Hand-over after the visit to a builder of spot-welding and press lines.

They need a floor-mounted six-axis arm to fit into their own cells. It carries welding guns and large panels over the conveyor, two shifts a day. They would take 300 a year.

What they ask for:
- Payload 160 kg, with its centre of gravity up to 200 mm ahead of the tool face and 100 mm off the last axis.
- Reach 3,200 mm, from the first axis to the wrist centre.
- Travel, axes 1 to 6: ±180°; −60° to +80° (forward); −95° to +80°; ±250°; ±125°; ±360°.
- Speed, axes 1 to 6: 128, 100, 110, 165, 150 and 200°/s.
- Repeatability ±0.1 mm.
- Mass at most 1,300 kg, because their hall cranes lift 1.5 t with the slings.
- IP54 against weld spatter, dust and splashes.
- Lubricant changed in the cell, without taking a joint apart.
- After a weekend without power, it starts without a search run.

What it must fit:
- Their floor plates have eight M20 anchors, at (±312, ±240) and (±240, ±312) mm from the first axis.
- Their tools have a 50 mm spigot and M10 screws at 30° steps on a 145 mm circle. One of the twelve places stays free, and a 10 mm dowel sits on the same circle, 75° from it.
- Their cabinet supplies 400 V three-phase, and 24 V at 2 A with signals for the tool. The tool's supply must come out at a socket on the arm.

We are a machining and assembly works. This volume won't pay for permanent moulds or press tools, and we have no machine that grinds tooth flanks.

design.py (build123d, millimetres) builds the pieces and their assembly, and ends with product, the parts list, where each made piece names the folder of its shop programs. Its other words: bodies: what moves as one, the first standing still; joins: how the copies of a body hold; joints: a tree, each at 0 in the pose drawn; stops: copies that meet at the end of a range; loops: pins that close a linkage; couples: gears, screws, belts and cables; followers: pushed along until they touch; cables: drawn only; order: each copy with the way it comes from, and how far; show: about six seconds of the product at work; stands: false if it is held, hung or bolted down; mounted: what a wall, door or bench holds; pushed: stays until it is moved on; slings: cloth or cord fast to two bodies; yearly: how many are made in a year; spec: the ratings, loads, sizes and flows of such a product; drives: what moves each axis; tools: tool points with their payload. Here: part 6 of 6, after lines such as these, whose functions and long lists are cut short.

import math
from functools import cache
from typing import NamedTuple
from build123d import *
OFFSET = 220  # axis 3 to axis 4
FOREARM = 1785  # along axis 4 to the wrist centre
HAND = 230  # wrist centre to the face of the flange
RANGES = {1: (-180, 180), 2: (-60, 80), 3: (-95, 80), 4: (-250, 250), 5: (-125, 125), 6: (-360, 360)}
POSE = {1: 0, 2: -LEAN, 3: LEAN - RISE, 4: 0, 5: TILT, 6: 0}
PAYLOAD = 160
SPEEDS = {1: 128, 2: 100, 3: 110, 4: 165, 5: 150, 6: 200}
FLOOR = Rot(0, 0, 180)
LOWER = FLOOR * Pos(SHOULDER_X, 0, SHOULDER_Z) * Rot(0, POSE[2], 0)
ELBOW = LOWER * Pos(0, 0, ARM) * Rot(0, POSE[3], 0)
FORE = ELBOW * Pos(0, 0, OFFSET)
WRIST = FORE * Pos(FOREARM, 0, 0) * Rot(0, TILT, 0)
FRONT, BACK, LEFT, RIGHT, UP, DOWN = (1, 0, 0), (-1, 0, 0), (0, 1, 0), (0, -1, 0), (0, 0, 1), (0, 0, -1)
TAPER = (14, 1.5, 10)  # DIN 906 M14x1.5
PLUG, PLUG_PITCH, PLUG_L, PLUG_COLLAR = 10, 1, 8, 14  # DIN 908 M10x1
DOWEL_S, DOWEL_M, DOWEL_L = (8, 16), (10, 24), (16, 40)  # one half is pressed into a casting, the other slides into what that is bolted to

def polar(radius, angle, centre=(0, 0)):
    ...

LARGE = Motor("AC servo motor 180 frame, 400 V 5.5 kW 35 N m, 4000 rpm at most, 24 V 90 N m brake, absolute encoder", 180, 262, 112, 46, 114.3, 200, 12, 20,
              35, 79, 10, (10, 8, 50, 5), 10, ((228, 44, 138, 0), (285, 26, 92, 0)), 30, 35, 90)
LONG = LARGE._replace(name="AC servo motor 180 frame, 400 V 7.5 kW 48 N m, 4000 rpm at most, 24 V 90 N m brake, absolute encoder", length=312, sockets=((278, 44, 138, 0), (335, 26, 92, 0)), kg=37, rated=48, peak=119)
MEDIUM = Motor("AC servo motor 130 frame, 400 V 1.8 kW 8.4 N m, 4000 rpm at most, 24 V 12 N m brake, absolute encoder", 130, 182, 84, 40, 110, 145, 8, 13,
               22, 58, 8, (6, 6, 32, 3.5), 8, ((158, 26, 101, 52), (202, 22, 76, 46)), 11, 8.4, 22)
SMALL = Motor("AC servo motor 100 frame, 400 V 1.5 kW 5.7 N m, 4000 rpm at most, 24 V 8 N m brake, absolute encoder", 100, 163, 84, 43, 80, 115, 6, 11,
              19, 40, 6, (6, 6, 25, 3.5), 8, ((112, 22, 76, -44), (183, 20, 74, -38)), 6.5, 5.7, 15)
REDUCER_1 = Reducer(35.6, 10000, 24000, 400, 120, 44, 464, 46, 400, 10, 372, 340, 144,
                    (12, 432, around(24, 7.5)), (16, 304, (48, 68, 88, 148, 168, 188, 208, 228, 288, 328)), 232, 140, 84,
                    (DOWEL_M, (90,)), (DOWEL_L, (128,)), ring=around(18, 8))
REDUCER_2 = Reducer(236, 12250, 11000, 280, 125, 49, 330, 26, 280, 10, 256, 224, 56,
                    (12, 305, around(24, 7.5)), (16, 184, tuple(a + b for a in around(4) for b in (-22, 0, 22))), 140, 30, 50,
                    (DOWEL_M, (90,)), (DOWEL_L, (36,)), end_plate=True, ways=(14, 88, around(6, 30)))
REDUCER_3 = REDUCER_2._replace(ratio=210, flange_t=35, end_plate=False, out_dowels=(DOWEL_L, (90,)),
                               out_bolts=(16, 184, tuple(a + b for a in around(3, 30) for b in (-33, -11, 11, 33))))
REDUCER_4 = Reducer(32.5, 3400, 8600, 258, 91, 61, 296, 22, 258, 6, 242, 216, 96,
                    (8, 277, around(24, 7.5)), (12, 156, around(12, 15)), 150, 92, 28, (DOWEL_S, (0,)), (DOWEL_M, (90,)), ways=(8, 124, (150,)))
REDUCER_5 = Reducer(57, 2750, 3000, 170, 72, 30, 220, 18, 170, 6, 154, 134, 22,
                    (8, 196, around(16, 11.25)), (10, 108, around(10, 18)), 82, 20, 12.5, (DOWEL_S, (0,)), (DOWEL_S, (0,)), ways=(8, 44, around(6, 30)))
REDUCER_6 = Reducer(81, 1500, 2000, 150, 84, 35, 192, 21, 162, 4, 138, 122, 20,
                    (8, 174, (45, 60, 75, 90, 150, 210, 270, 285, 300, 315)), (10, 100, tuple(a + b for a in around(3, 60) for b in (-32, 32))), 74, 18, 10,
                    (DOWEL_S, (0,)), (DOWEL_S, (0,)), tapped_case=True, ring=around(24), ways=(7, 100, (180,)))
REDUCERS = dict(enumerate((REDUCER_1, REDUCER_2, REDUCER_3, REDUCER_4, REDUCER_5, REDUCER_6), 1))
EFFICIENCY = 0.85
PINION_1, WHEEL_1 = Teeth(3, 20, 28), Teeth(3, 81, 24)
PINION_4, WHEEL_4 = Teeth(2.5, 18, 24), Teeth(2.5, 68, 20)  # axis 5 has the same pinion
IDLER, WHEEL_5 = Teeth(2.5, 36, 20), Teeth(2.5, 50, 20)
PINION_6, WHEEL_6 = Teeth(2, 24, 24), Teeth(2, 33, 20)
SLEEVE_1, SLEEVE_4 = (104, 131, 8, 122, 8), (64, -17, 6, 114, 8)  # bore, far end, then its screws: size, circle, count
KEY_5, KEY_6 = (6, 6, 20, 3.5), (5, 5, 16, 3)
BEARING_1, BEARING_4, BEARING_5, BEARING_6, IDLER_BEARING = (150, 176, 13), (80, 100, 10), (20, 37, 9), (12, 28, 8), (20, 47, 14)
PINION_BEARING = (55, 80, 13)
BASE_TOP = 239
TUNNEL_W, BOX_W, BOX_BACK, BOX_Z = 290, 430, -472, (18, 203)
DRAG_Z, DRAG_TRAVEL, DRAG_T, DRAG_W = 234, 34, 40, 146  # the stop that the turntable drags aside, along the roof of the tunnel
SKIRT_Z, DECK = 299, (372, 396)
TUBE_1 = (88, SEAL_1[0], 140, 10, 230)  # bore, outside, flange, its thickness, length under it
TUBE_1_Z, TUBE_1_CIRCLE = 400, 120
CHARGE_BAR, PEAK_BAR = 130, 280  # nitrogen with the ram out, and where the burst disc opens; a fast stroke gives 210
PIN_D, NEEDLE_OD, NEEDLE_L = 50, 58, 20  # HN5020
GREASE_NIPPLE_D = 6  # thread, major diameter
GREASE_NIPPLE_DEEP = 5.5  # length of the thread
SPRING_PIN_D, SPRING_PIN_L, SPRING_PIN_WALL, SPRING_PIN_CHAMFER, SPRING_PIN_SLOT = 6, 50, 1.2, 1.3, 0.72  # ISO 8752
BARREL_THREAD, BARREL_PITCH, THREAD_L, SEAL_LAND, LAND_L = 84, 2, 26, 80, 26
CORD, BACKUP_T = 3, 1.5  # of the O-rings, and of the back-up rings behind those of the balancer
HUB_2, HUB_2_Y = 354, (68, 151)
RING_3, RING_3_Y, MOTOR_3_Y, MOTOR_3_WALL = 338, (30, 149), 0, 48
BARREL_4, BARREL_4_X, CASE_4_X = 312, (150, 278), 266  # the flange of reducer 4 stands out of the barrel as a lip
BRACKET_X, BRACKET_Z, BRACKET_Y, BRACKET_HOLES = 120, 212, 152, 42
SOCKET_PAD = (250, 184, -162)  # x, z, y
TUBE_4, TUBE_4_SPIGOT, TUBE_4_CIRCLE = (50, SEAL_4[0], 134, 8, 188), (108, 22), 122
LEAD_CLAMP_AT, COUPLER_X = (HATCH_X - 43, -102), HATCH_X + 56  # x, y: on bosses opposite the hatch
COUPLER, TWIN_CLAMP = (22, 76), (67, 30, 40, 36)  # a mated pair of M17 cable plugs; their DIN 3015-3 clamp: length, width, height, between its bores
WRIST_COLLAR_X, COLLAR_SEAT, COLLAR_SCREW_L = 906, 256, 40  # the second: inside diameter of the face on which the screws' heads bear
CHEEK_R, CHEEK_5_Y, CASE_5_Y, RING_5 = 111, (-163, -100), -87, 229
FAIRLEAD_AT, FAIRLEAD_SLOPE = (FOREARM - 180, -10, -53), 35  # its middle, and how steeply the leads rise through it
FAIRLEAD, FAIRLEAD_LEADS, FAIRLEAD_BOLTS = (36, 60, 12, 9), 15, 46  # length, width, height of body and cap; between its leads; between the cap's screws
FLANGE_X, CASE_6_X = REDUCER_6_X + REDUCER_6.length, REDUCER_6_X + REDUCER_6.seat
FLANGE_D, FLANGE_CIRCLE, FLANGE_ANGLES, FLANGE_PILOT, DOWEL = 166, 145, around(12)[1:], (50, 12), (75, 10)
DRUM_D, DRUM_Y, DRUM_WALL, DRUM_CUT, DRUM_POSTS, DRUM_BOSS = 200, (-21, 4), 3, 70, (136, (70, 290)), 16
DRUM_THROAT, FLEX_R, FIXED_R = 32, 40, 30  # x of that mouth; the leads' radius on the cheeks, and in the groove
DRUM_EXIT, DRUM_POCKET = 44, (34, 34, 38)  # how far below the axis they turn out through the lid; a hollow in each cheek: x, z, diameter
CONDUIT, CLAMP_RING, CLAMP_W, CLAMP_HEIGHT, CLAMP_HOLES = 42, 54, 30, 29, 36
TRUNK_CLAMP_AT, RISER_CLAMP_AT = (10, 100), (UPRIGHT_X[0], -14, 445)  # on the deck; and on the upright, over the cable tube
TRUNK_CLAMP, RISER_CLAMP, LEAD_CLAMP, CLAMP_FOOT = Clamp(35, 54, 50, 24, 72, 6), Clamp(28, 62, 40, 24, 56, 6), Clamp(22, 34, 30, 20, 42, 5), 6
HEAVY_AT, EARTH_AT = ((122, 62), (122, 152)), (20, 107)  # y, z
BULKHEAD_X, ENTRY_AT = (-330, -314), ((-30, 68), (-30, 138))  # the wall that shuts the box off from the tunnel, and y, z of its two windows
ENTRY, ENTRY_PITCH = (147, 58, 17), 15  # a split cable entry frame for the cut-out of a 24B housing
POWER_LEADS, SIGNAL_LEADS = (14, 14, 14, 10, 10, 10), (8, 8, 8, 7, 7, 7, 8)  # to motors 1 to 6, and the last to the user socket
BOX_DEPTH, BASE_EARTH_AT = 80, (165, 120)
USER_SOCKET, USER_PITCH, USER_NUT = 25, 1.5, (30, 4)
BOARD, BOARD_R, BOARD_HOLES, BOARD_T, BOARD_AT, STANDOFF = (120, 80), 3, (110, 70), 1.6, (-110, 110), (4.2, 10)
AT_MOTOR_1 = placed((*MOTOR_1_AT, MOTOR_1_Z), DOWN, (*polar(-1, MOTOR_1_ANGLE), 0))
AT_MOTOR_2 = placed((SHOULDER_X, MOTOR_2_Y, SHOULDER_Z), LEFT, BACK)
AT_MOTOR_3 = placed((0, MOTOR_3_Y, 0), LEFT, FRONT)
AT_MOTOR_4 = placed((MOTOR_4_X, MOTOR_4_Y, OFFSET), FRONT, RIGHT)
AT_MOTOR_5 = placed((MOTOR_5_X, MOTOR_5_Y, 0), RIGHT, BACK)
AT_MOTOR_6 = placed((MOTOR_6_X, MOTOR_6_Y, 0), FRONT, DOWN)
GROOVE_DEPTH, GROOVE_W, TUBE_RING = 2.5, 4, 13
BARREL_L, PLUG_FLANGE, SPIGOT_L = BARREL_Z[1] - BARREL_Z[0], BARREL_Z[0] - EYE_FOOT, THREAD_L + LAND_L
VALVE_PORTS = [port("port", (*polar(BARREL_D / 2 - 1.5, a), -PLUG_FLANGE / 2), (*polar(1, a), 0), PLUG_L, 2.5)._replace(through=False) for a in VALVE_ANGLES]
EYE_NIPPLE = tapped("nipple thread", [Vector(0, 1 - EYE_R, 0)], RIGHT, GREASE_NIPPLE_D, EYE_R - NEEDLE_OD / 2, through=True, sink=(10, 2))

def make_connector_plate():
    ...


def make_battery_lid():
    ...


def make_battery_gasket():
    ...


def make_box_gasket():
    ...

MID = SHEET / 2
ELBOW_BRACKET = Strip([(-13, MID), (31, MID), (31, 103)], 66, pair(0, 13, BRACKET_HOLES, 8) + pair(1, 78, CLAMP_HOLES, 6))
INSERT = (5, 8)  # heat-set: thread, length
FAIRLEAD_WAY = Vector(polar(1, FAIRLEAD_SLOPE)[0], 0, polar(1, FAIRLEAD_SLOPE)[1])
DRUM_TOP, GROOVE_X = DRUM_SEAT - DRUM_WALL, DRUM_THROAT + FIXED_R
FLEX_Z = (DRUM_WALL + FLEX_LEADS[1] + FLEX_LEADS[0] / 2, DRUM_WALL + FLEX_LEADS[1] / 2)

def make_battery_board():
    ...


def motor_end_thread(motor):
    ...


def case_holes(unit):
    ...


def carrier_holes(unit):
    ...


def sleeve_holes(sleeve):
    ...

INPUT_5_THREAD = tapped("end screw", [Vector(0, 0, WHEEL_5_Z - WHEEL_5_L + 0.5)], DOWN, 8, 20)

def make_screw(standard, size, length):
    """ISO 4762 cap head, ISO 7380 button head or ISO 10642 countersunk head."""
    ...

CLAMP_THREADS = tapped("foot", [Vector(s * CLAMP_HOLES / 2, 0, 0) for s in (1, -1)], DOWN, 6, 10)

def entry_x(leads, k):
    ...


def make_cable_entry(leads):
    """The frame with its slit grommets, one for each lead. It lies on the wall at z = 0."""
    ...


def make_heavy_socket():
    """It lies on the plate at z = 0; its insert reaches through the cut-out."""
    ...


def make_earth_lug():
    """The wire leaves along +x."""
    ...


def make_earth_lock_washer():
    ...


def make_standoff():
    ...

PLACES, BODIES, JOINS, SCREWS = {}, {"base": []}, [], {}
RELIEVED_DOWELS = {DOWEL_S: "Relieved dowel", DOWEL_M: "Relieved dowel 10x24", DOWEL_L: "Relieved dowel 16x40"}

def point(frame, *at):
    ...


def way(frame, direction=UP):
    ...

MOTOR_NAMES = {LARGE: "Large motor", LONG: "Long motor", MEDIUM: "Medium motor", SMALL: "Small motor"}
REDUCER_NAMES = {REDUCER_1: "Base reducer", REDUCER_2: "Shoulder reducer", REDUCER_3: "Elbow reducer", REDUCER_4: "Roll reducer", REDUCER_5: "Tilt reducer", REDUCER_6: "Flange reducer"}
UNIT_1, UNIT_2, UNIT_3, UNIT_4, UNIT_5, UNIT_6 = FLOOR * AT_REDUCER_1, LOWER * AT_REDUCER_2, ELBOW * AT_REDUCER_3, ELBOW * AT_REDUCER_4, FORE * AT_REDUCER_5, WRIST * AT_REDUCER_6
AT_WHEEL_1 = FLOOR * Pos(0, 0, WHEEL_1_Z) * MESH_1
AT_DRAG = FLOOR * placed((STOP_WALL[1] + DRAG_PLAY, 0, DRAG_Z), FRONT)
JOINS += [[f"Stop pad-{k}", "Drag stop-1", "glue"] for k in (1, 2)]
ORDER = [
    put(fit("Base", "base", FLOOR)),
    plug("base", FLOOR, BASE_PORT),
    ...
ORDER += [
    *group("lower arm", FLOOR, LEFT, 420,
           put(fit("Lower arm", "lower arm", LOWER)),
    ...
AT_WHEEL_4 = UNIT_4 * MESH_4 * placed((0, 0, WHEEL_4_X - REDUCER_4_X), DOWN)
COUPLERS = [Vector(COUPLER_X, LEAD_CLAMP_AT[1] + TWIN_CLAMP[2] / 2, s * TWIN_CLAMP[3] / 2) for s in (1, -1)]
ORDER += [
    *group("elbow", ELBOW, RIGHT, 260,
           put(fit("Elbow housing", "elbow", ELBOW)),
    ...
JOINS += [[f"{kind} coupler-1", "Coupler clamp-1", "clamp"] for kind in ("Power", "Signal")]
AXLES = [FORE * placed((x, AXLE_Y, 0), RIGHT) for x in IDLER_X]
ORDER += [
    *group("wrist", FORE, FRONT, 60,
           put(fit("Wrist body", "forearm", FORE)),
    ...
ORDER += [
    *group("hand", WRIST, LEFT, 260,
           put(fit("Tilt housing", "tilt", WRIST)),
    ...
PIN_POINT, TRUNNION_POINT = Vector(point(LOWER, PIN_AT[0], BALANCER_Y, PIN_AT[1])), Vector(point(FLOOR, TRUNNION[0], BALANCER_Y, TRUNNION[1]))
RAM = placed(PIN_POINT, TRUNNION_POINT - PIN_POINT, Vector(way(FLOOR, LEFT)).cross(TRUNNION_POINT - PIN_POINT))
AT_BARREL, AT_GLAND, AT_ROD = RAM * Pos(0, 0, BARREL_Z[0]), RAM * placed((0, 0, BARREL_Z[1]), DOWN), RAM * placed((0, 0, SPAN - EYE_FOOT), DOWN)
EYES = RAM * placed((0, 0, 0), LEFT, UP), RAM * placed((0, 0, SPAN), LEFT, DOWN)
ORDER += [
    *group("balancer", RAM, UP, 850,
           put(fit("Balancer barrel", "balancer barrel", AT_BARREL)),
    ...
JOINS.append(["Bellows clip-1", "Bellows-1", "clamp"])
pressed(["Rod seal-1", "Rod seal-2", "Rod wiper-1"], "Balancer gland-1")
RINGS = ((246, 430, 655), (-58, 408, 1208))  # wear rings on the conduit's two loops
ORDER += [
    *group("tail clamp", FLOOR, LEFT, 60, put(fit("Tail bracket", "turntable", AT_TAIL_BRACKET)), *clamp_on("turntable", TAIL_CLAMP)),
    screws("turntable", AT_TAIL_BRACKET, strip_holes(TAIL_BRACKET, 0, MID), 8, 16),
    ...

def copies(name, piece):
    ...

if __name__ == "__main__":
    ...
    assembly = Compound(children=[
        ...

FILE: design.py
        *copies("Earth lug", make_earth_lug()),  # Earth lug
        *copies("Earth lock washer", make_earth_lock_washer()),  # Earth lock washer
        PLACES["Power entry"][0] * make_cable_entry(POWER_LEADS),  # Power entry-1

        PLACES["Signal entry"][0] * make_cable_entry(SIGNAL_LEADS),  # Signal entry-1
        *copies("Cap screw M4x25", make_screw("ISO4762", 4, 25)),  # Cap screw M4x25
        PLACES["Box gasket"][0] * make_box_gasket(),  # Box gasket-1
        PLACES["Connector plate"][0] * make_connector_plate(),  # Connector plate-1
        PLACES["Cap screw M5x8"][0] * make_screw("ISO4762", 5, 8),  # Cap screw M5x8-1
        PLACES["Power socket"][0] * make_heavy_socket(),  # Power socket-1
        PLACES["Signal socket"][0] * make_heavy_socket(),  # Signal socket-1
        *copies("Cap screw M4x10", make_screw("ISO4762", 4, 10)),  # Cap screw M4x10
        PLACES["Battery gasket"][0] * make_battery_gasket(),  # Battery gasket-1
        PLACES["Battery lid"][0] * make_battery_lid(),  # Battery lid-1
        *copies("Standoff", make_standoff()),  # Standoff
        PLACES["Battery board"][0] * make_battery_board(),  # Battery board-1
        *copies("Cap screw M3x6", make_screw("ISO4762", 3, 6)),  # Cap screw M3x6
        *copies("Cap screw M5x10", make_screw("ISO4762", 5, 10)),  # Cap screw M5x10
    ])


# ================================================================ product
YELLOW, BLACK, GREY, STEEL = "#f2ae1c paint", "black paint", "#3a3a3c paint", "ground steel"
IRON, ALLOY, GEAR_STEEL = "ductile iron", "aluminium A356", "case-hardening steel 16MnCr5"
MADE = {
    (IRON, YELLOW): ("Base", "Turntable", "Elbow housing", "Spacer tube", "Tilt housing"),
    (f"{IRON} EN-GJS-500-14", YELLOW): ("Lower arm",),
    (ALLOY, YELLOW): ("Wrist body", "Gear cover"),
    (GEAR_STEEL, STEEL): ("Base pinion", "Base wheel", "Wrist pinion", "Roll wheel", "Idler", "Tilt wheel", "Flange pinion", "Flange wheel", "Trunnion pin"),
    (GEAR_STEEL, "blackened steel"): ("Front pin",),
    ("steel C45", "blackened steel"): ("Idler axle", "Base cable tube", "Roll cable tube", "Trunnion spacer"),
    ("structural steel S355", "blackened steel"): ("End washer",),
    ("alloy steel 42CrMo4", YELLOW): ("Stop pin",),
    ("steel C45", BLACK): ("Balancer plug",),
    ("structural steel S355", BLACK): ("Balancer barrel", "Balancer eye"),
    (IRON, BLACK): ("Balancer gland",),
    ("alloy steel 42CrMo4", "chrome"): ("Balancer ram",),
    ("alloy steel 42CrMo4", "blackened steel"): ("Tool flange", "Stop stud"),
    ("structural steel S355", YELLOW): ("Stop dog", "Drag stop", "Trunnion cap"),
    ("mild steel S235", YELLOW): ("Hatch", "Connector plate", "Side lid", "Battery lid"),
    ("mild steel S235", BLACK): ("Tail bracket", "Elbow bracket", "Socket bracket", "Lead bracket", "Clamp plate"),
    ("aluminium 5052-H32", YELLOW): ("Elbow cover",),
    ("rubber NBR", "black rubber"): ("Hatch gasket", "Box gasket", "Side gasket", "Gear gasket", "Battery gasket"),
    ("PA12", "#2a2a2c plastic"): ("Cable drum", "Fairlead", "Drum lid", "Fairlead cap"),
    ("FR4", "green"): ("Battery board",)}


def threads(*holes):
    return [{"male": False, "d": h.d, "pitch": h.pitch, "from": list(p), "to": list(p - Vector(h.up) * h.depth)} for h in holes for p in h.points]


def male(d, pitch, start, end):
    return [{"male": True, "d": d, "pitch": pitch, "from": [0, 0, start], "to": [0, 0, end]}]


def bought(name, material, finish, grams, **more):
    return {"bought": name, "material": material, "finish": finish, "grams": round(grams, 1), **more}


PIECES = {name: {"folder": name.lower().replace(" ", "_"), "material": material, "finish": finish} for (material, finish), names in MADE.items() for name in names}
PIECES["Balancer barrel"]["threads"] = [{"male": False, "d": BARREL_THREAD, "pitch": BARREL_PITCH, "from": [0, 0, a], "to": [0, 0, b]} for a, b in ((0, THREAD_L), (BARREL_L, BARREL_L - THREAD_L))]
PIECES["Balancer gland"]["threads"] = male(BARREL_THREAD, BARREL_PITCH, 4, THREAD_L - 2)
PIECES["Balancer plug"]["threads"] = PIECES["Balancer gland"]["threads"] + threads(*VALVE_PORTS)
PIECES["Balancer eye"]["threads"] = threads(EYE_NIPPLE)
for name, (standard, size, length) in SCREWS.items():
    PIECES[name] = {"bought": f"{standard} M{size}x{length}"}
for name in (f"Cap screw M8x{COLLAR_SCREW_L}", "Cap screw M12x45", "Button screw M5x12"):  # painted with the collar, the stop dog and the hatch
    PIECES[name]["finish"] = YELLOW
for name in ("Cap screw M5x16", "Cap screw M6x35", "Cap screw M8x16"):  # on the fittings of the harness
    PIECES[name]["finish"] = "zinc steel"
PIECES["Dowel 8x16"] = {"bought": "ISO2338 {}x{}".format(*DOWEL_S)}
for (d, length), name in RELIEVED_DOWELS.items():
    PIECES[name] = bought(f"diamond locating pin {d} x {length} with collar, shank m6, head e8, hardened", "steel", STEEL, 0.005 * d * d * length)
for motor, kind in MOTOR_NAMES.items():
    for part, material, finish, share in (("housing", "aluminium", GREY, 0.29), ("cap", "aluminium", GREY, 0.025), ("stator", "laminated steel and copper", "copper", 0.32), ("rotor", "steel", STEEL, 0.235),
                                          ("brake", "steel", "zinc steel", 0.1), ("encoder", "aluminium", "aluminium", 0.01), ("front bearing", "steel", STEEL, 0.011), ("rear bearing", "steel", STEEL, 0.009),
                                          ("seal", "rubber", "black rubber", 0.0004)):
        PIECES[f"{kind} {part}"] = bought(f"{motor.name}, FKM shaft seal, PTC thermal protector", material, finish, 1000 * motor.kg * share)
    PIECES[f"{kind} rotor"]["threads"] = threads(motor_end_thread(motor))
for name, key in {**{f"{kind} key": motor.key for motor, kind in MOTOR_NAMES.items()}, "Tilt wheel key": KEY_5, "Flange wheel key": KEY_6}.items():
    PIECES[name] = bought("parallel key DIN6885 A {} x {} x {}, steel C45".format(*key), "steel C45", "bright steel", 0.0074 * key[0] * key[1] * key[2])
for unit, kind in REDUCER_NAMES.items():
    for part, material, finish, share in (("case", "steel", YELLOW, 0.33), ("carrier", "steel", STEEL, 0.35), ("main bearing", "steel", STEEL, 0.03), ("crank", "steel", STEEL, 0.015 if unit.hollow > 90 else 0.025),
                                          ("disc", "steel", STEEL, 0.08), ("seal", "rubber", "black rubber", 0.003), ("O-ring", "rubber", "black rubber", 0.0002)):
        PIECES[f"{kind} {part}"] = bought(unit.name, material, finish, 1000 * unit.kg * share)
    PIECES[f"{kind} carrier"]["threads"] = threads(carrier_holes(unit))
PIECES["Flange reducer case"]["threads"] = threads(case_holes(REDUCER_6))
RING_SHARES = (("inner ring", 0.25), ("outer ring", 0.75))
for name, size, grams in (("Base wheel bearing", BEARING_1, 464), ("Roll wheel bearing", BEARING_4, 152), ("Pinion bearing", PINION_BEARING, 184), ("Tilt wheel bearing", BEARING_5, 36)):
    for part, share in RING_SHARES:
        PIECES[f"{name} {part}"] = bought("thin section ball bearing {} x {} x {}".format(*size), "bearing steel", STEEL, grams * share)
for unit, grams in ((REDUCER_1, 464), (REDUCER_4, 152), (REDUCER_5, 16), (REDUCER_6, 16)):
    for part, share in RING_SHARES:
        PIECES[f"{REDUCER_NAMES[unit]} pilot bearing {part}"] = bought(unit.name, "bearing steel", STEEL, grams * share)
for name, number in (("Idler bearing", 6204), ("Flange wheel bearing", 6001)):
    for part in ("inner ring", "outer ring"):
        PIECES[f"{name} {part}"] = {"bought": f"BEARING {number}"}
for name, diameter in (("Base cable tube O-ring", TUBE_1[1]), ("Roll cable tube O-ring", TUBE_4_SPIGOT[0])):
    PIECES[name] = {"bought": f"ORING {diameter - 2 * GROOVE_DEPTH:g}x{CORD}"}
NEEDLES = f"full-complement needle roller bush {PIN_D} x {NEEDLE_OD} x {NEEDLE_L}"
PIECES |= {
    "Base reducer sleeve": bought(REDUCER_1.name, "steel", STEEL, 6900, threads=threads(sleeve_holes(SLEEVE_1))),
    "Roll reducer sleeve": bought(REDUCER_4.name, "steel", STEEL, 2400, threads=threads(sleeve_holes(SLEEVE_4))),
    "Shoulder input gear": bought(REDUCER_2.name, "steel", STEEL, 1090),
    "Elbow input gear": bought(REDUCER_3.name, "steel", STEEL, 860),
    "Tilt reducer input": bought(REDUCER_5.name, "steel", STEEL, 215, threads=threads(INPUT_5_THREAD)),
    "Flange reducer input": bought(REDUCER_6.name, "steel", STEEL, 170),
    "Base tube seal": bought("rotary shaft seal 100 x 120 x 12, type A, nbr", "rubber", "black rubber", 91),
    "Roll tube seal": bought("rotary shaft seal 60 x 80 x 8, type A, nbr", "rubber", "black rubber", 39),
    "Rod seal": bought("rod seal 56 x 71 x 10, polyurethane u-cup, 400 bar", "rubber", "black rubber", 14.4),
    "Rod wiper": bought("rod wiper 56 x 64 x 5, polyurethane", "rubber", "black rubber", 2.5),
    "Guide band": bought("guide tape 9.5 x 1.5 for a rod of 56, bronze-filled PTFE", "PTFE", "brown plastic", 8, flexible=True),
    "Balancer O-ring": bought(f"O-ring {SEAL_LAND - 2 * GROOVE_DEPTH:g} x {CORD}, NBR 90 Shore A", "rubber NBR", "black rubber", 2.2),
    "Back-up ring": bought("split back-up ring 75 x 80 x 1.5, PTFE", "PTFE", "white plastic", 2, flexible=True),
    "Eye seal": bought("lip seal for needle bushes, 50 x 58 x 4, nbr", "rubber", "black rubber", 4.5),
    "Grease nipple": bought("grease nipple M6, DIN 71412 A, straight", "zinc steel", "zinc steel", 3.1, threads=male(GREASE_NIPPLE_D, 1, 0, -GREASE_NIPPLE_DEEP)),
    "Burst disc": bought(f"rupture screw M10x1 with captive seal, {PEAK_BAR} bar", "steel", "blackened steel", 15, threads=male(PLUG, PLUG_PITCH, 0, -6)),
    "Pressure gauge": bought("miniature pressure gauge 23 with captive seal, M10x1, 0 to 315 bar", "stainless steel", "blackened steel", 20, threads=male(PLUG, PLUG_PITCH, 0, -6)),
    "Cross pin": bought(f"slotted spring pin ISO 8752 {SPRING_PIN_D} x {SPRING_PIN_L}, heavy duty, 26.04 kN", "spring steel", "oiled spring steel", 6.6),
    "Needle bearing cup": bought(NEEDLES, "case-hardened sheet steel", "bright steel", 40),
    "Needle bearing needles": bought(NEEDLES, "bearing steel", "bright steel", 32),
    "Bellows": bought("rod bellows 56 x 90 with a beaded and a plain cuff and breather, CR", "rubber", "black rubber", 120),
    "Bellows clip": bought("stepless ear clip 59 x 7, stainless", "stainless steel", "blackened steel", 10),
    "Charge valve": bought("nitrogen charge valve M10x1 with captive seal and cap, 400 bar", "steel", "blackened steel", 20, threads=male(PLUG, PLUG_PITCH, 0, -6)),
    "Grease plug": bought("screw plug DIN908 M10x1 with captive seal", "steel", "blackened steel", 7.3, threads=male(PLUG, PLUG_PITCH, 0, -PLUG_L)),
    "Taper plug": bought("taper socket plug DIN906 M14x1.5", "steel", "blackened steel", 10, threads=male(*TAPER[:2], 0, -TAPER[2])),
    "Idler circlip": bought("bore circlip DIN 472 47 x 1.75, groove 49.5 x 1.85", "spring steel", "blackened steel", 6.5),
    "Insert": {"bought": "INSERT M{}x{}".format(*INSERT)},
    "Socket nut": bought("lock nut M25x1.5, nickel-plated brass", "brass", "black paint", 9, threads=[{"male": False, "d": USER_SOCKET, "pitch": USER_PITCH, "from": [0, 0, 0], "to": [0, 0, USER_NUT[1]]}]),
    "Power coupler": bought("circular cable plug and coupling M17, keyed, 630 V 20 A, 3 poles, earth and 2 for the brake, IP67", "brass", "nickel", 110),
    "Signal coupler": bought("circular cable plug and coupling M17, keyed, screened, 60 V 3 A, 12 poles, IP67", "brass", "nickel", 100),
    "Coupler clamp": bought(f"twin clamp DIN 3015-3 for 2 x {COUPLER[0]} mm, with cover plate", "PP", "black plastic", 70),
    "Buffer": bought("polyurethane stop buffer 34 x 15 with M8 stud", "rubber", "#f2ae1c plastic", 25, threads=male(8, 1.25, 0, -12)),
    "Stop pad": bought("polyurethane bumper block 40 x 30 x 12, 95 Shore A", "rubber", "black rubber", 18),
    "Conduit clamp": bought("hinged conduit clamp for 42 mm conduit, two M6 inserts", "PA6", "black plastic", 60, threads=threads(CLAMP_THREADS)),
    "Trunk clamp": bought(f"hinged cable clamp for a bundle of {TRUNK_CLAMP.bore} mm, with foot", "PA6", "black plastic", 85),
    "Riser clamp": bought(f"hinged cable clamp for a bundle of {RISER_CLAMP.bore} mm, with foot", "PA6", "black plastic", 75),
    "Lead clamp": bought(f"hinged cable clamp for a bundle of {LEAD_CLAMP.bore} mm, with foot", "PA6", "black plastic", 28),
    "Power entry": bought("split cable entry frame size 24B with gasket and six grommets, strain relief, IP54", "PA6", "black plastic", 130),
    "Signal entry": bought("split cable entry frame size 24B with gasket and seven grommets, strain relief, IP54", "PA6", "black plastic", 135),
    "Drum sleeve": bought("flanged compression limiter sleeve M6 x 25, steel", "steel", "zinc steel", 7),
    "Earth lug": bought("bare ring terminal 6 mm2, M5", "copper, tinned", "tin", 2.2),
    "Earth lock washer": bought("spring lock washer M5, DIN 127 B, 5.1 x 9.2 x 1.2", "zinc steel", "zinc steel", 0.4),
    "Wear ring": bought("split wear ring for 42 mm conduit", "rubber", "black rubber", 70),
    "Power socket": bought("heavy-duty modular bulkhead connector size 24B with gasket, keyed, 690 V 70 A, IP65", "aluminium", "grey paint", 380),
    "Signal socket": bought("heavy-duty bulkhead connector size 24B with gasket, keyed, 64 poles, 250 V 10 A, IP65", "aluminium", "grey paint", 330),
    "User socket": bought("circular panel socket M25, 19 pins, keyed, IP67", "brass", "black paint", 70, threads=male(USER_SOCKET, USER_PITCH, 0, -9)),
    "Standoff": {"bought": f"STANDOFF M3x{STANDOFF[1]}"}}


def hinge(name, on_body, moves, frame, axis, at=(0, 0, 0), **more):
    return {"name": name, "type": "hinge", "on": on_body, "moves": moves, "at": point(frame, *at), "axis": way(frame, axis)} | more


def spindle(body, on_body, frame, axis=UP):
    return hinge(body, on_body, body, frame, axis)


def axis_joint(n, on_body, moves, frame, axis, at=(0, 0, 0)):
    return hinge(f"axis {n}", on_body, moves, frame, axis, at, range=[end - POSE[n] for end in RANGES[n]])


def in_unit(follows, n, sense, *between):
    """The input meshes with the three cranks."""
    return {"follows": follows, "drive": f"axis {n}", "ratio": sense * REDUCERS[n].ratio, "between": list(between), "unit": True}


def geared(follows, drive, teeth, driver, *between):
    return {"follows": follows, "drive": drive, "ratio": round(-driver.count / teeth.count, 6), "between": list(between)}


SPUR_STAGE = {1: WHEEL_1.count / PINION_1.count, 4: WHEEL_4.count / PINION_4.count, 5: WHEEL_5.count / PINION_4.count, 6: WHEEL_6.count / PINION_6.count}
RATIO = {n: unit.ratio * SPUR_STAGE.get(n, 1) for n, unit in REDUCERS.items()}
MOTORS = {1: (LARGE, 1), 2: (LONG, 1), 3: (LARGE, 2), 4: (MEDIUM, 1), 5: (MEDIUM, 2), 6: (SMALL, 1)}
FRAMES = {"base": FLOOR, "turntable": FLOOR, "lower arm": LOWER, "elbow": ELBOW, "forearm": FORE, "tilt": WRIST, "protector 1": FLOOR, "protector 2": LOWER}


def cable(d, *legs, finish="black rubber"):
    """Each leg is a body and points in its frame."""
    return {"d": d, "finish": finish, "through": [[leg[0], point(FRAMES[leg[0]], *p)] for leg in legs for p in leg[1:]]}


CONDUIT_Z = BRACKET_Z + ELBOW_BRACKET.path[1][0] + MID + CLAMP_HEIGHT
SOCKET_BACK = BOX_BACK + 11
POWER, SIGNAL, USER = 0, 1, 7  # the two sockets and their entries; the user's lead is counted after those of the six motors
LEADS = (POWER_LEADS, SIGNAL_LEADS)
# where the leads lie in their bundles: the four to the turntable (28 across), the nine to the elbow (34) and the four to the wrist (21)
RISER = {(POWER, 1): (-7, 0), (SIGNAL, 1): (0, -9), (POWER, 2): (7, 0), (SIGNAL, 2): (0, 9)}
TRUNK = {(POWER, 3): (-4, -9), (SIGNAL, 3): (-13, -1.5), (POWER, 4): (-9.5, 7.5), (SIGNAL, 4): (-2.5, 13), (SIGNAL, USER): (5.5, 12),
         (POWER, 5): (8.5, -8.5), (SIGNAL, 5): (13.5, -0.5), (POWER, 6): (2, 2), (SIGNAL, 6): (11.5, 6.5)}
BRANCH = {(POWER, 5): (5, 0), (SIGNAL, 5): (0, 7), (POWER, 6): (-5, 0), (SIGNAL, 6): (0, -7)}
TRUNK_Z = DECK[1] + TRUNK_CLAMP.height
TRUNK_WAY = [(-190, -10, 92), (-110, 8, 84), (-40, 14, 104), (-2, 14, 170), (2, 14, 290), (2, 14, 385), (2, 31, 432),
             *[(TRUNK_CLAMP_AT[0], TRUNK_CLAMP_AT[1] + s * TRUNK_CLAMP.width / 2, TRUNK_Z) for s in (-1, 1)], (-20, 160, 440), (-58, 206, 430), (-76, 258, 429), (-56, 310, 429), (-5, 331, 429)]


def lead(kind, n, *legs):
    return cable(LEADS[kind][n - 1], *legs)


def beside(middle, offset):
    """The points of a lead that keeps its place in a bundle, along the bundle's middle."""
    middle, across, points = [Vector(p) for p in middle], Vector(LEFT), []
    for before, p, after in zip(middle[:1] + middle, middle, middle[1:] + middle[-1:]):
        along = (after - before).normalized()
        across = (across - along * across.dot(along)).normalized()
        points.append(tuple(p + across * offset[0] + along.cross(across) * offset[1]))
    return points


def from_socket(kind, n):
    """From its socket in two arcs across the box, over or under its neighbours, and through its grommet."""
    shift, layer, entry = -entry_x(LEADS[kind], n - 1), 14 * ((n - 1) % 3 - 1), BULKHEAD_X[0] - ENTRY[2]
    start, end = Vector(SOCKET_BACK, *HEAVY_AT[kind]) + (0, shift, 0), Vector(entry - 4, *ENTRY_AT[kind]) + (0, shift, 0)
    run, across, rise = end - start
    turn = 2 * math.atan2(-across, run)
    arc = [(Vector(math.sin(turn * f), math.cos(turn * f) - 1) * run / 2 / math.sin(turn) + (0, 0, rise * f / 2), Vector(0, 0, layer * math.sin(f * math.pi / 2) ** 2)) for f in (0, 1 / 3, 2 / 3, 1)]
    return ("base", *[start + p + up for p, up in arc], *[end - p + up for p, up in arc[-2::-1]], *[(x, end.Y, end.Z) for x in (entry, BULKHEAD_X[0], BULKHEAD_X[1])])


def to_conduit(kind, n):
    points = beside(TRUNK_WAY, TRUNK[kind, n])
    return lead(kind, n, from_socket(kind, n), ("base", *points[:4]), ("turntable", *points[4:]))


def to_turntable(kind, n, tunnel, *points):
    """By points in the tunnel, up the cable tube and through the clamp over its mouth."""
    x, y, z = Vector(RISER_CLAMP_AT) - (RISER_CLAMP.height, 0, 0) + RISER[kind, n]
    clamped = [(x, y, z + s * RISER_CLAMP.width / 2) for s in (-1, 1)]
    return lead(kind, n, from_socket(kind, n), ("base", *tunnel, (x, y, 170), (x, y, 200)), ("turntable", (x, y, 290), (x, y, TUBE_1_Z), *clamped, *points))


def through_ring(k, body):
    x, y, z = RINGS[k]
    return (body, (x, y, z - 60)), (f"protector {k + 1}", RINGS[k]), (body, (x, y, z + 30))


def from_conduit(kind, n, *points, beyond=()):
    """Out of the conduit's end, through the window of the fin and on by points of the elbow."""
    x, z = TRUNK[kind, n]
    return lead(kind, n, ("elbow", *[(BRACKET_X + shift + x, y, CONDUIT_Z + z) for shift, y in ((0, 190), (0, 140), (-4, 96))], *points), *beyond)


def to_wrist(kind, n, *points):
    """Through axis 4 and the clamp in the spacer tube, and on by points of the forearm."""
    y, z = BRANCH[kind, n]
    clamped = [(LEAD_CLAMP_AT[0] + s * LEAD_CLAMP.width / 2, LEAD_CLAMP_AT[1] + LEAD_CLAMP.height + y, z) for s in (-2, -1, 1)]
    forearm = ("forearm", (330, 1.5 * y, 1.5 * z), (490, y - 24, z - 36), (600, y - 62, z - 7), *clamped, *points)
    return from_conduit(kind, n, (92 + z, 56 + y, 256 + z), (98 + y, 20 + y, 230 + 1.5 * z), (134, 1.5 * y, OFFSET + 1.5 * z), beyond=(forearm,))


def at_coupler(kind, end):
    """The straight end of a lead behind (-1) or before (1) its coupler, along the forearm."""
    return [tuple(COUPLERS[kind] + (end * (COUPLER[1] / 2 + run), 0, 0)) for run in (0, 5)[::end]]


def over_axis_5(kind, neck, plug_way):
    """A lead of motor 6: from its coupler along the neck, under motor 5, through the fairlead, in a free loop to the drum, along its groove and to the plug."""
    grip, y = Vector(FAIRLEAD_AT) + (0, (0.5 - kind) * FAIRLEAD_LEADS, 0), DRUM_Y[0] + FLEX_Z[kind]
    lane = [(FOREARM + x, grip.Y, z) for x, z in ((-330, -72), (-280, -72), (-232, -72), (-215, -71))]
    gripped = [tuple(grip + FAIRLEAD_WAY * run) for run in (-22, -7.5, 7.5)]
    loop = [(FOREARM + x, y + share * (grip.Y - y), z) for x, z, share in ((-154, -31, 0.8), (-136, -10, 0.5), (-117, 9, 0.2), (-94, 24, 0), (-68, 30, 0))]
    groove = [(x, y, z) for x, z in ((-49, 2), (-22, 4), (5, 2), *[polar(FIXED_R, a, (DRUM_THROAT, -FIXED_R)) for a in (90, 60, 30, 0)])]
    radius = FIXED_R + FLEX_Z[0] - FLEX_Z[kind]
    rise = [(GROOVE_X, *polar(radius, a, (y + radius, -DRUM_EXIT))) for a in (180, 210, 240, 270)]
    return lead(kind, 6, ("forearm", *at_coupler(kind, 1), *neck, *lane, *gripped, *loop), ("tilt", *groove, *rise, *plug_way))


CONDUIT_WAY = (("turntable", (-5, 331, 429), (50, 331, 427), (170, 385, 408), (243, 425, 475)), *through_ring(0, "turntable"),
               ("lower arm", (-44, 400, 160), (-20, 397, 260), (-20, 397, 308), (-38, 396, 497), (-50, 396, 675), (-36, 397, 829), (-38, 397, 903), (-38, 397, 951), (-55, 402, 1060)),
               *through_ring(1, "lower arm"), ("lower arm", (-38, 410, 1338)),
               ("elbow", (32, 384, 228), (99, 318, 258), (BRACKET_X, 250, CONDUIT_Z), (BRACKET_X, 190, CONDUIT_Z)))

product = {
    "name": "Heavy payload six-axis arm, 160 kg, 3200 mm",
    "yearly": 300,
    "pieces": PIECES,
    "bodies": BODIES,
    "joins": JOINS,
    "joints": [
        axis_joint(1, "base", "turntable", FLOOR, UP, (0, 0, BASE_TOP)),
        axis_joint(2, "turntable", "lower arm", LOWER, LEFT, (0, HUB_2_Y[0], 0)),
        axis_joint(3, "lower arm", "elbow", ELBOW, LEFT, (0, RING_3_Y[1], 0)),
        axis_joint(4, "elbow", "forearm", FORE, FRONT, (CASE_4_X, 0, 0)),
        axis_joint(5, "forearm", "tilt", WRIST, LEFT, (0, CASE_5_Y, 0)),
        axis_joint(6, "tilt", "flange", WRIST, FRONT, (CASE_6_X, 0, 0)),
        spindle("centre gear 1", "turntable", AT_WHEEL_1), spindle("rotor 1", "turntable", FLOOR * AT_MOTOR_1, DOWN),
        spindle("rotor 2", "turntable", FLOOR * AT_MOTOR_2), spindle("rotor 3", "elbow", ELBOW * AT_MOTOR_3),
        spindle("centre gear 4", "elbow", AT_WHEEL_4, DOWN), spindle("rotor 4", "elbow", ELBOW * AT_MOTOR_4),
        spindle("input 5", "forearm", UNIT_5), spindle("idler 1", "forearm", AXLES[0] * Pos(0, 0, 14), DOWN), spindle("idler 2", "forearm", AXLES[1] * Pos(0, 0, 14), DOWN),
        spindle("rotor 5", "forearm", FORE * AT_MOTOR_5, DOWN),
        spindle("input 6", "tilt", UNIT_6), spindle("rotor 6", "tilt", WRIST * AT_MOTOR_6),
        hinge("trunnion", "turntable", "balancer ram", EYES[1], UP),
        {"name": "balancer stroke", "type": "slide", "on": "balancer ram", "moves": "balancer barrel", "at": point(AT_GLAND, 0, 0, 0), "axis": way(RAM, DOWN), "range": [-125, 10]},
        {"name": "drag stop", "type": "slide", "on": "base", "moves": "drag stop", "at": point(AT_DRAG, 0, 0, DRAG_T / 2), "axis": way(FLOOR, LEFT), "range": [-DRAG_TRAVEL, DRAG_TRAVEL]},
        # the wear rings are clamped on the conduit and go where it goes
        *[hinge(f"protector {k + 1}", body, f"protector {k + 1}", FRAMES[body], UP, RINGS[k], type="ball", slack=True) for k, body in enumerate(("turntable", "lower arm"))]],
    "loops": [{"between": ["balancer barrel", "lower arm"], "at": list(PIN_POINT), "axis": way(FLOOR, LEFT)}],
    "followers": [{"joint": "drag stop", "between": ["Drag stop-1", "Stop dog-1"], "pushed": True}],
    "stops": [{"joint": "drag stop", "at": s * DRAG_TRAVEL, "between": [f"Stop pad-{k}", "Stop stud-1"]} for k, s in ((1, -1), (2, 1))],
    "slings": [["Bellows-1", "balancer barrel", "balancer ram"]],
    "couples": [
        in_unit("centre gear 1", 1, 1, "Base reducer sleeve-1", "Base reducer crank-1"),
        geared("rotor 1", "centre gear 1", PINION_1, WHEEL_1, "Base pinion-1", "Base wheel-1"),
        in_unit("rotor 2", 2, -1, "Shoulder input gear-1", "Shoulder reducer case-1"),  # it drives the case by way of the cranks and discs
        in_unit("rotor 3", 3, -1, "Elbow input gear-1", "Elbow reducer crank-1"),
        in_unit("centre gear 4", 4, 1, "Roll reducer sleeve-1", "Roll reducer crank-1"),
        geared("rotor 4", "centre gear 4", PINION_4, WHEEL_4, "Wrist pinion-1", "Roll wheel-1"),
        in_unit("input 5", 5, 1, "Tilt reducer input-1", "Tilt reducer crank-1"),
        geared("idler 1", "input 5", IDLER, WHEEL_5, "Idler-1", "Tilt wheel-1"),
        geared("idler 2", "idler 1", IDLER, IDLER, "Idler-2", "Idler-1"),
        geared("rotor 5", "idler 2", PINION_4, IDLER, "Wrist pinion-2", "Idler-2"),
        in_unit("input 6", 6, 1, "Flange reducer input-1", "Flange reducer crank-1"),
        geared("rotor 6", "input 6", PINION_6, WHEEL_6, "Flange pinion-1", "Flange wheel-1")],
    # Each drive's current limit keeps its peak within what the reducer bears. Charged with nitrogen over 40 ml of oil, the balancer pushes with 32 to 43 kN,
    # and so leaves motor 2 with 6.6 at most of the 12 kN m that it would hold forward, and with 7.9 kN m when the arm reaches over backward with its load.
    # It pushes 127 mm beside the bearings of reducer 2, which makes 5.4 kN m of tilting. The controller keeps the sum with a slew of axis 1, and the
    # tilting of reducer 4 by axis 3, within the running ratings; an emergency stop gives 14.5 and 10 kN m, within the momentary ones.
    # Axes 1 to 3 have stops just past their ranges. Their buffers cushion a run at set-up speed, and are changed after any harder hit: a drive's peak
    # torque (60 to 65 kN on axes 2 and 3) crushes them, and is borne by the lugs behind. The controller's safe position limits prevent a run at
    # full speed, and alone limit axes 4 to 6.
    "drives": [{"joint": f"axis {n}", "by": [f"{MOTOR_NAMES[motor]} {part}-{k}" for part in ("stator", "rotor")], "rated": round(motor.rated * RATIO[n] * EFFICIENCY),
                "peak": min(round(motor.peak * RATIO[n] * EFFICIENCY), REDUCERS[n].peak), "speed": SPEEDS[n], "brake": True} for n, (motor, k) in MOTORS.items()],
    "tools": [{"on": "Tool flange-1", "at": point(WRIST, HAND, 0, 0), "payload_kg": PAYLOAD}],

    # Electrics. The cabinet (left out) holds the main switch and fuses, six drives, the fused 24 V supply and the two-channel stop circuit, which cuts the drives and drops the brakes.
    #   400 V three-phase, from the drives by the lower harness socket: 26 A, 65 A for seconds, to each of motors 1 to 3 (4 x 4 mm2); 6 A and 16 A to motors 4 to 6 (4 x 1.5 mm2).
    #   24 V 6 A, from the cabinet's brake outputs: a screened pair in each motor's power lead.
    #   Each motor's thermal protector reports through its encoder to its drive, which shuts down.
    #   5 V 1.2 A and serial data, from the drives by the upper harness socket: one screened lead to each encoder.
    #   3.6 V 0.4 mA, from the fused cells on the battery board to the upper socket, and on in the encoder leads: it keeps the turn counts.
    #   24 V 2 A and signals for the tool: from the upper socket to the user socket on the elbow.
    #   Earth: from the lower socket to the lugs on the connector plate and on the base, and in each power lead to its motor's frame and so to its link.
    #   All thirteen leads are sealed and gripped in the wall of the connector box, and twist between there and the turntable.
    #   Those of motors 1 and 2 are gripped in the riser clamp over the cable tube's mouth, so neither twist nor weight reaches their plugs.
    #   Those of motors 3 to 6 and of the user socket run as one bundle through the trunk clamp, and in the conduit to the elbow.
    #   Those of motors 5 and 6 twist between the conduit and the clamp in the spacer tube. Behind the hatch the two of motor 6 end in couplers, so that
    #   their last lengths are changed alone, with their plugs on. These are clamped in the fairlead and in the drum, and slide in neither: the free loop
    #   between is 244 mm long, needs 239 with the wrist at its lowest, and is nowhere bent to a radius under 35.
    "cables": [
        to_turntable(POWER, 1, [(-200, 14, 52), (-70, -22, 56), (-2, -20, 104)], (6, -14, 560), (-3, -16, 700)),
        to_turntable(SIGNAL, 1, [(-200, 10, 136), (-90, -30, 104), (-10, -36, 112)], (14, -30, 520), (-28, -38, 620), (-48, -38, 730), (-26, -58, 780)),
        to_turntable(POWER, 2, [(-200, -8, 46), (-60, -12, 36), (16, -14, 96)], (38, -24, 506), (66, -52, 542), (104, -92, 546), (128, -200, 520), (128, -300, 556), (128, -322, 628)),
        to_turntable(SIGNAL, 2, [(-200, 44, 110), (-70, 40, 60), (16, 12, 86)], (32, -10, 516), (64, -46, 560), (104, -84, 564), (148, -200, 534), (168, -345, 556), (172, -379, 637)),
        *[to_conduit(kind, n) for kind, n in TRUNK],
        cable(CONDUIT, *CONDUIT_WAY, finish="black plastic"),
        from_conduit(POWER, 3, (96, 54, 234), (78, 0, 156), (84, -70, 112), (112, -130, 50), (124, -180, 6), (126, -206, 0)),
        from_conduit(SIGNAL, 3, (60, 60, 225), (50, 0, 146), (62, -80, 108), (102, -170, 62), (100, -262, 48), (86, -285, 13)),
        from_conduit(POWER, 4, (50, 60, 292), (-60, -10, 300), (-144, -129, 290), (-130, -202, 230), (-78, -205, OFFSET)),
        from_conduit(SIGNAL, 4, (50, 66, 304), (-70, -4, 312), (-160, -110, 296), (-166, -183, 232), (-116, -183, OFFSET)),
        from_conduit(SIGNAL, USER, (100, 60, 312), (100, -90, 312), (130, -196, 270), (210, -200, 192), (283, -202, SOCKET_PAD[1])),
        to_wrist(POWER, 5, (735, -40, 2), (810, 4, 10), (920, 50, 22), (1140, 58, 22), (1300, 56, 12), (1406, 58, 0)),
        to_wrist(SIGNAL, 5, (735, -46, 13), (810, -6, 25), (920, 42, 38), (1140, 50, 38), (1320, 54, 38), (1410, 84, 30), (1444, 102, 10)),
        *[to_wrist(kind, 6, *at_coupler(kind, -1)) for kind in (POWER, SIGNAL)],
        over_axis_5(POWER, [(890, -68, 12), (1020, -44, -20), (1170, -20, -54), (1320, -6, -69)], [(57.5, 41, -75), (45.5, 52.5, -76), (29, 57, -76), (2, 57, -76)]),
        over_axis_5(SIGNAL, [(890, -68, -20), (1020, -54, -40), (1170, -34, -58), (1320, -20, -69)],
                    [(57, 40, -85), (42, 50, -88), (22, 49, -89), (-4, 43, -85), (-28, 40, -80), (-48, 43, -77), (-62, 50, -75), (-75, 56, -74)]),
        cable(5, ("base", (BOX_BACK + 8, BOARD_AT[0] + 48, BOARD_AT[1]), (BOX_BACK + 44, -84, 100), (BOX_BACK + 50, -150, 120), (BOX_BACK + 46, -130, 166), (BOX_BACK + 38, -70, 174), (BOX_BACK + 30, 0, 176), (BOX_BACK + 26, 52, 170), (SOCKET_BACK, 70, HEAVY_AT[SIGNAL][1]))),
        cable(5, ("base", (BOX_BACK + 2, EARTH_AT[0] + 17, EARTH_AT[1]), (BOX_BACK + 8, EARTH_AT[0] + 38, EARTH_AT[1]), (BOX_BACK + 30, 74, 98), (BOX_BACK + 28, 70, 78), (SOCKET_BACK, 70, HEAVY_AT[POWER][1])), finish="green plastic"),
        cable(5, ("base", (BOX_BACK + BOX_DEPTH - 3, BASE_EARTH_AT[0], BASE_EARTH_AT[1] - 17), (BOX_BACK + BOX_DEPTH - 10, 174, 76), (BOX_BACK + 48, 188, 80), (BOX_BACK + 58, 190, 140), (BOX_BACK + 36, 190, 164),
                  (BOX_BACK + 16, 190, 138), (BOX_BACK + 26, 182, 84), (SOCKET_BACK, 174, HEAVY_AT[POWER][1])), finish="green plastic")],
    "order": ORDER,
    "show": [
        {"move": {"axis 1": -50, "axis 2": 60, "axis 3": 15, "axis 5": 15}, "seconds": 1.6},
        {"move": {"axis 2": 75, "axis 3": 12, "axis 5": 3, "axis 6": 90}, "seconds": 0.8},
        {"move": {"axis 1": 40, "axis 2": 20, "axis 3": 0, "axis 4": 90, "axis 5": -60, "axis 6": -90}, "seconds": 1.6},
        {"move": {"axis 1": 95, "axis 2": 55, "axis 3": -5, "axis 4": -60, "axis 5": 50, "axis 6": 270}, "seconds": 1.4},
        {"move": {f"axis {n}": 0 for n in RANGES}, "seconds": 1.6}],
    "stands": False,
    "mounted": ["Base-1"],
    "spec": {"grams": 1150000, "volts": 400, "watts": 9000, "ip": 54, "mates": [["Tool flange-1", f"PCD {FLANGE_CIRCLE}"]],
             "loads": [{"in": "Balancer barrel-1", "bar": PEAK_BAR}, {"on": "Tool flange-1", "newtons": round(9.81 * PAYLOAD), "way": DOWN}]}}
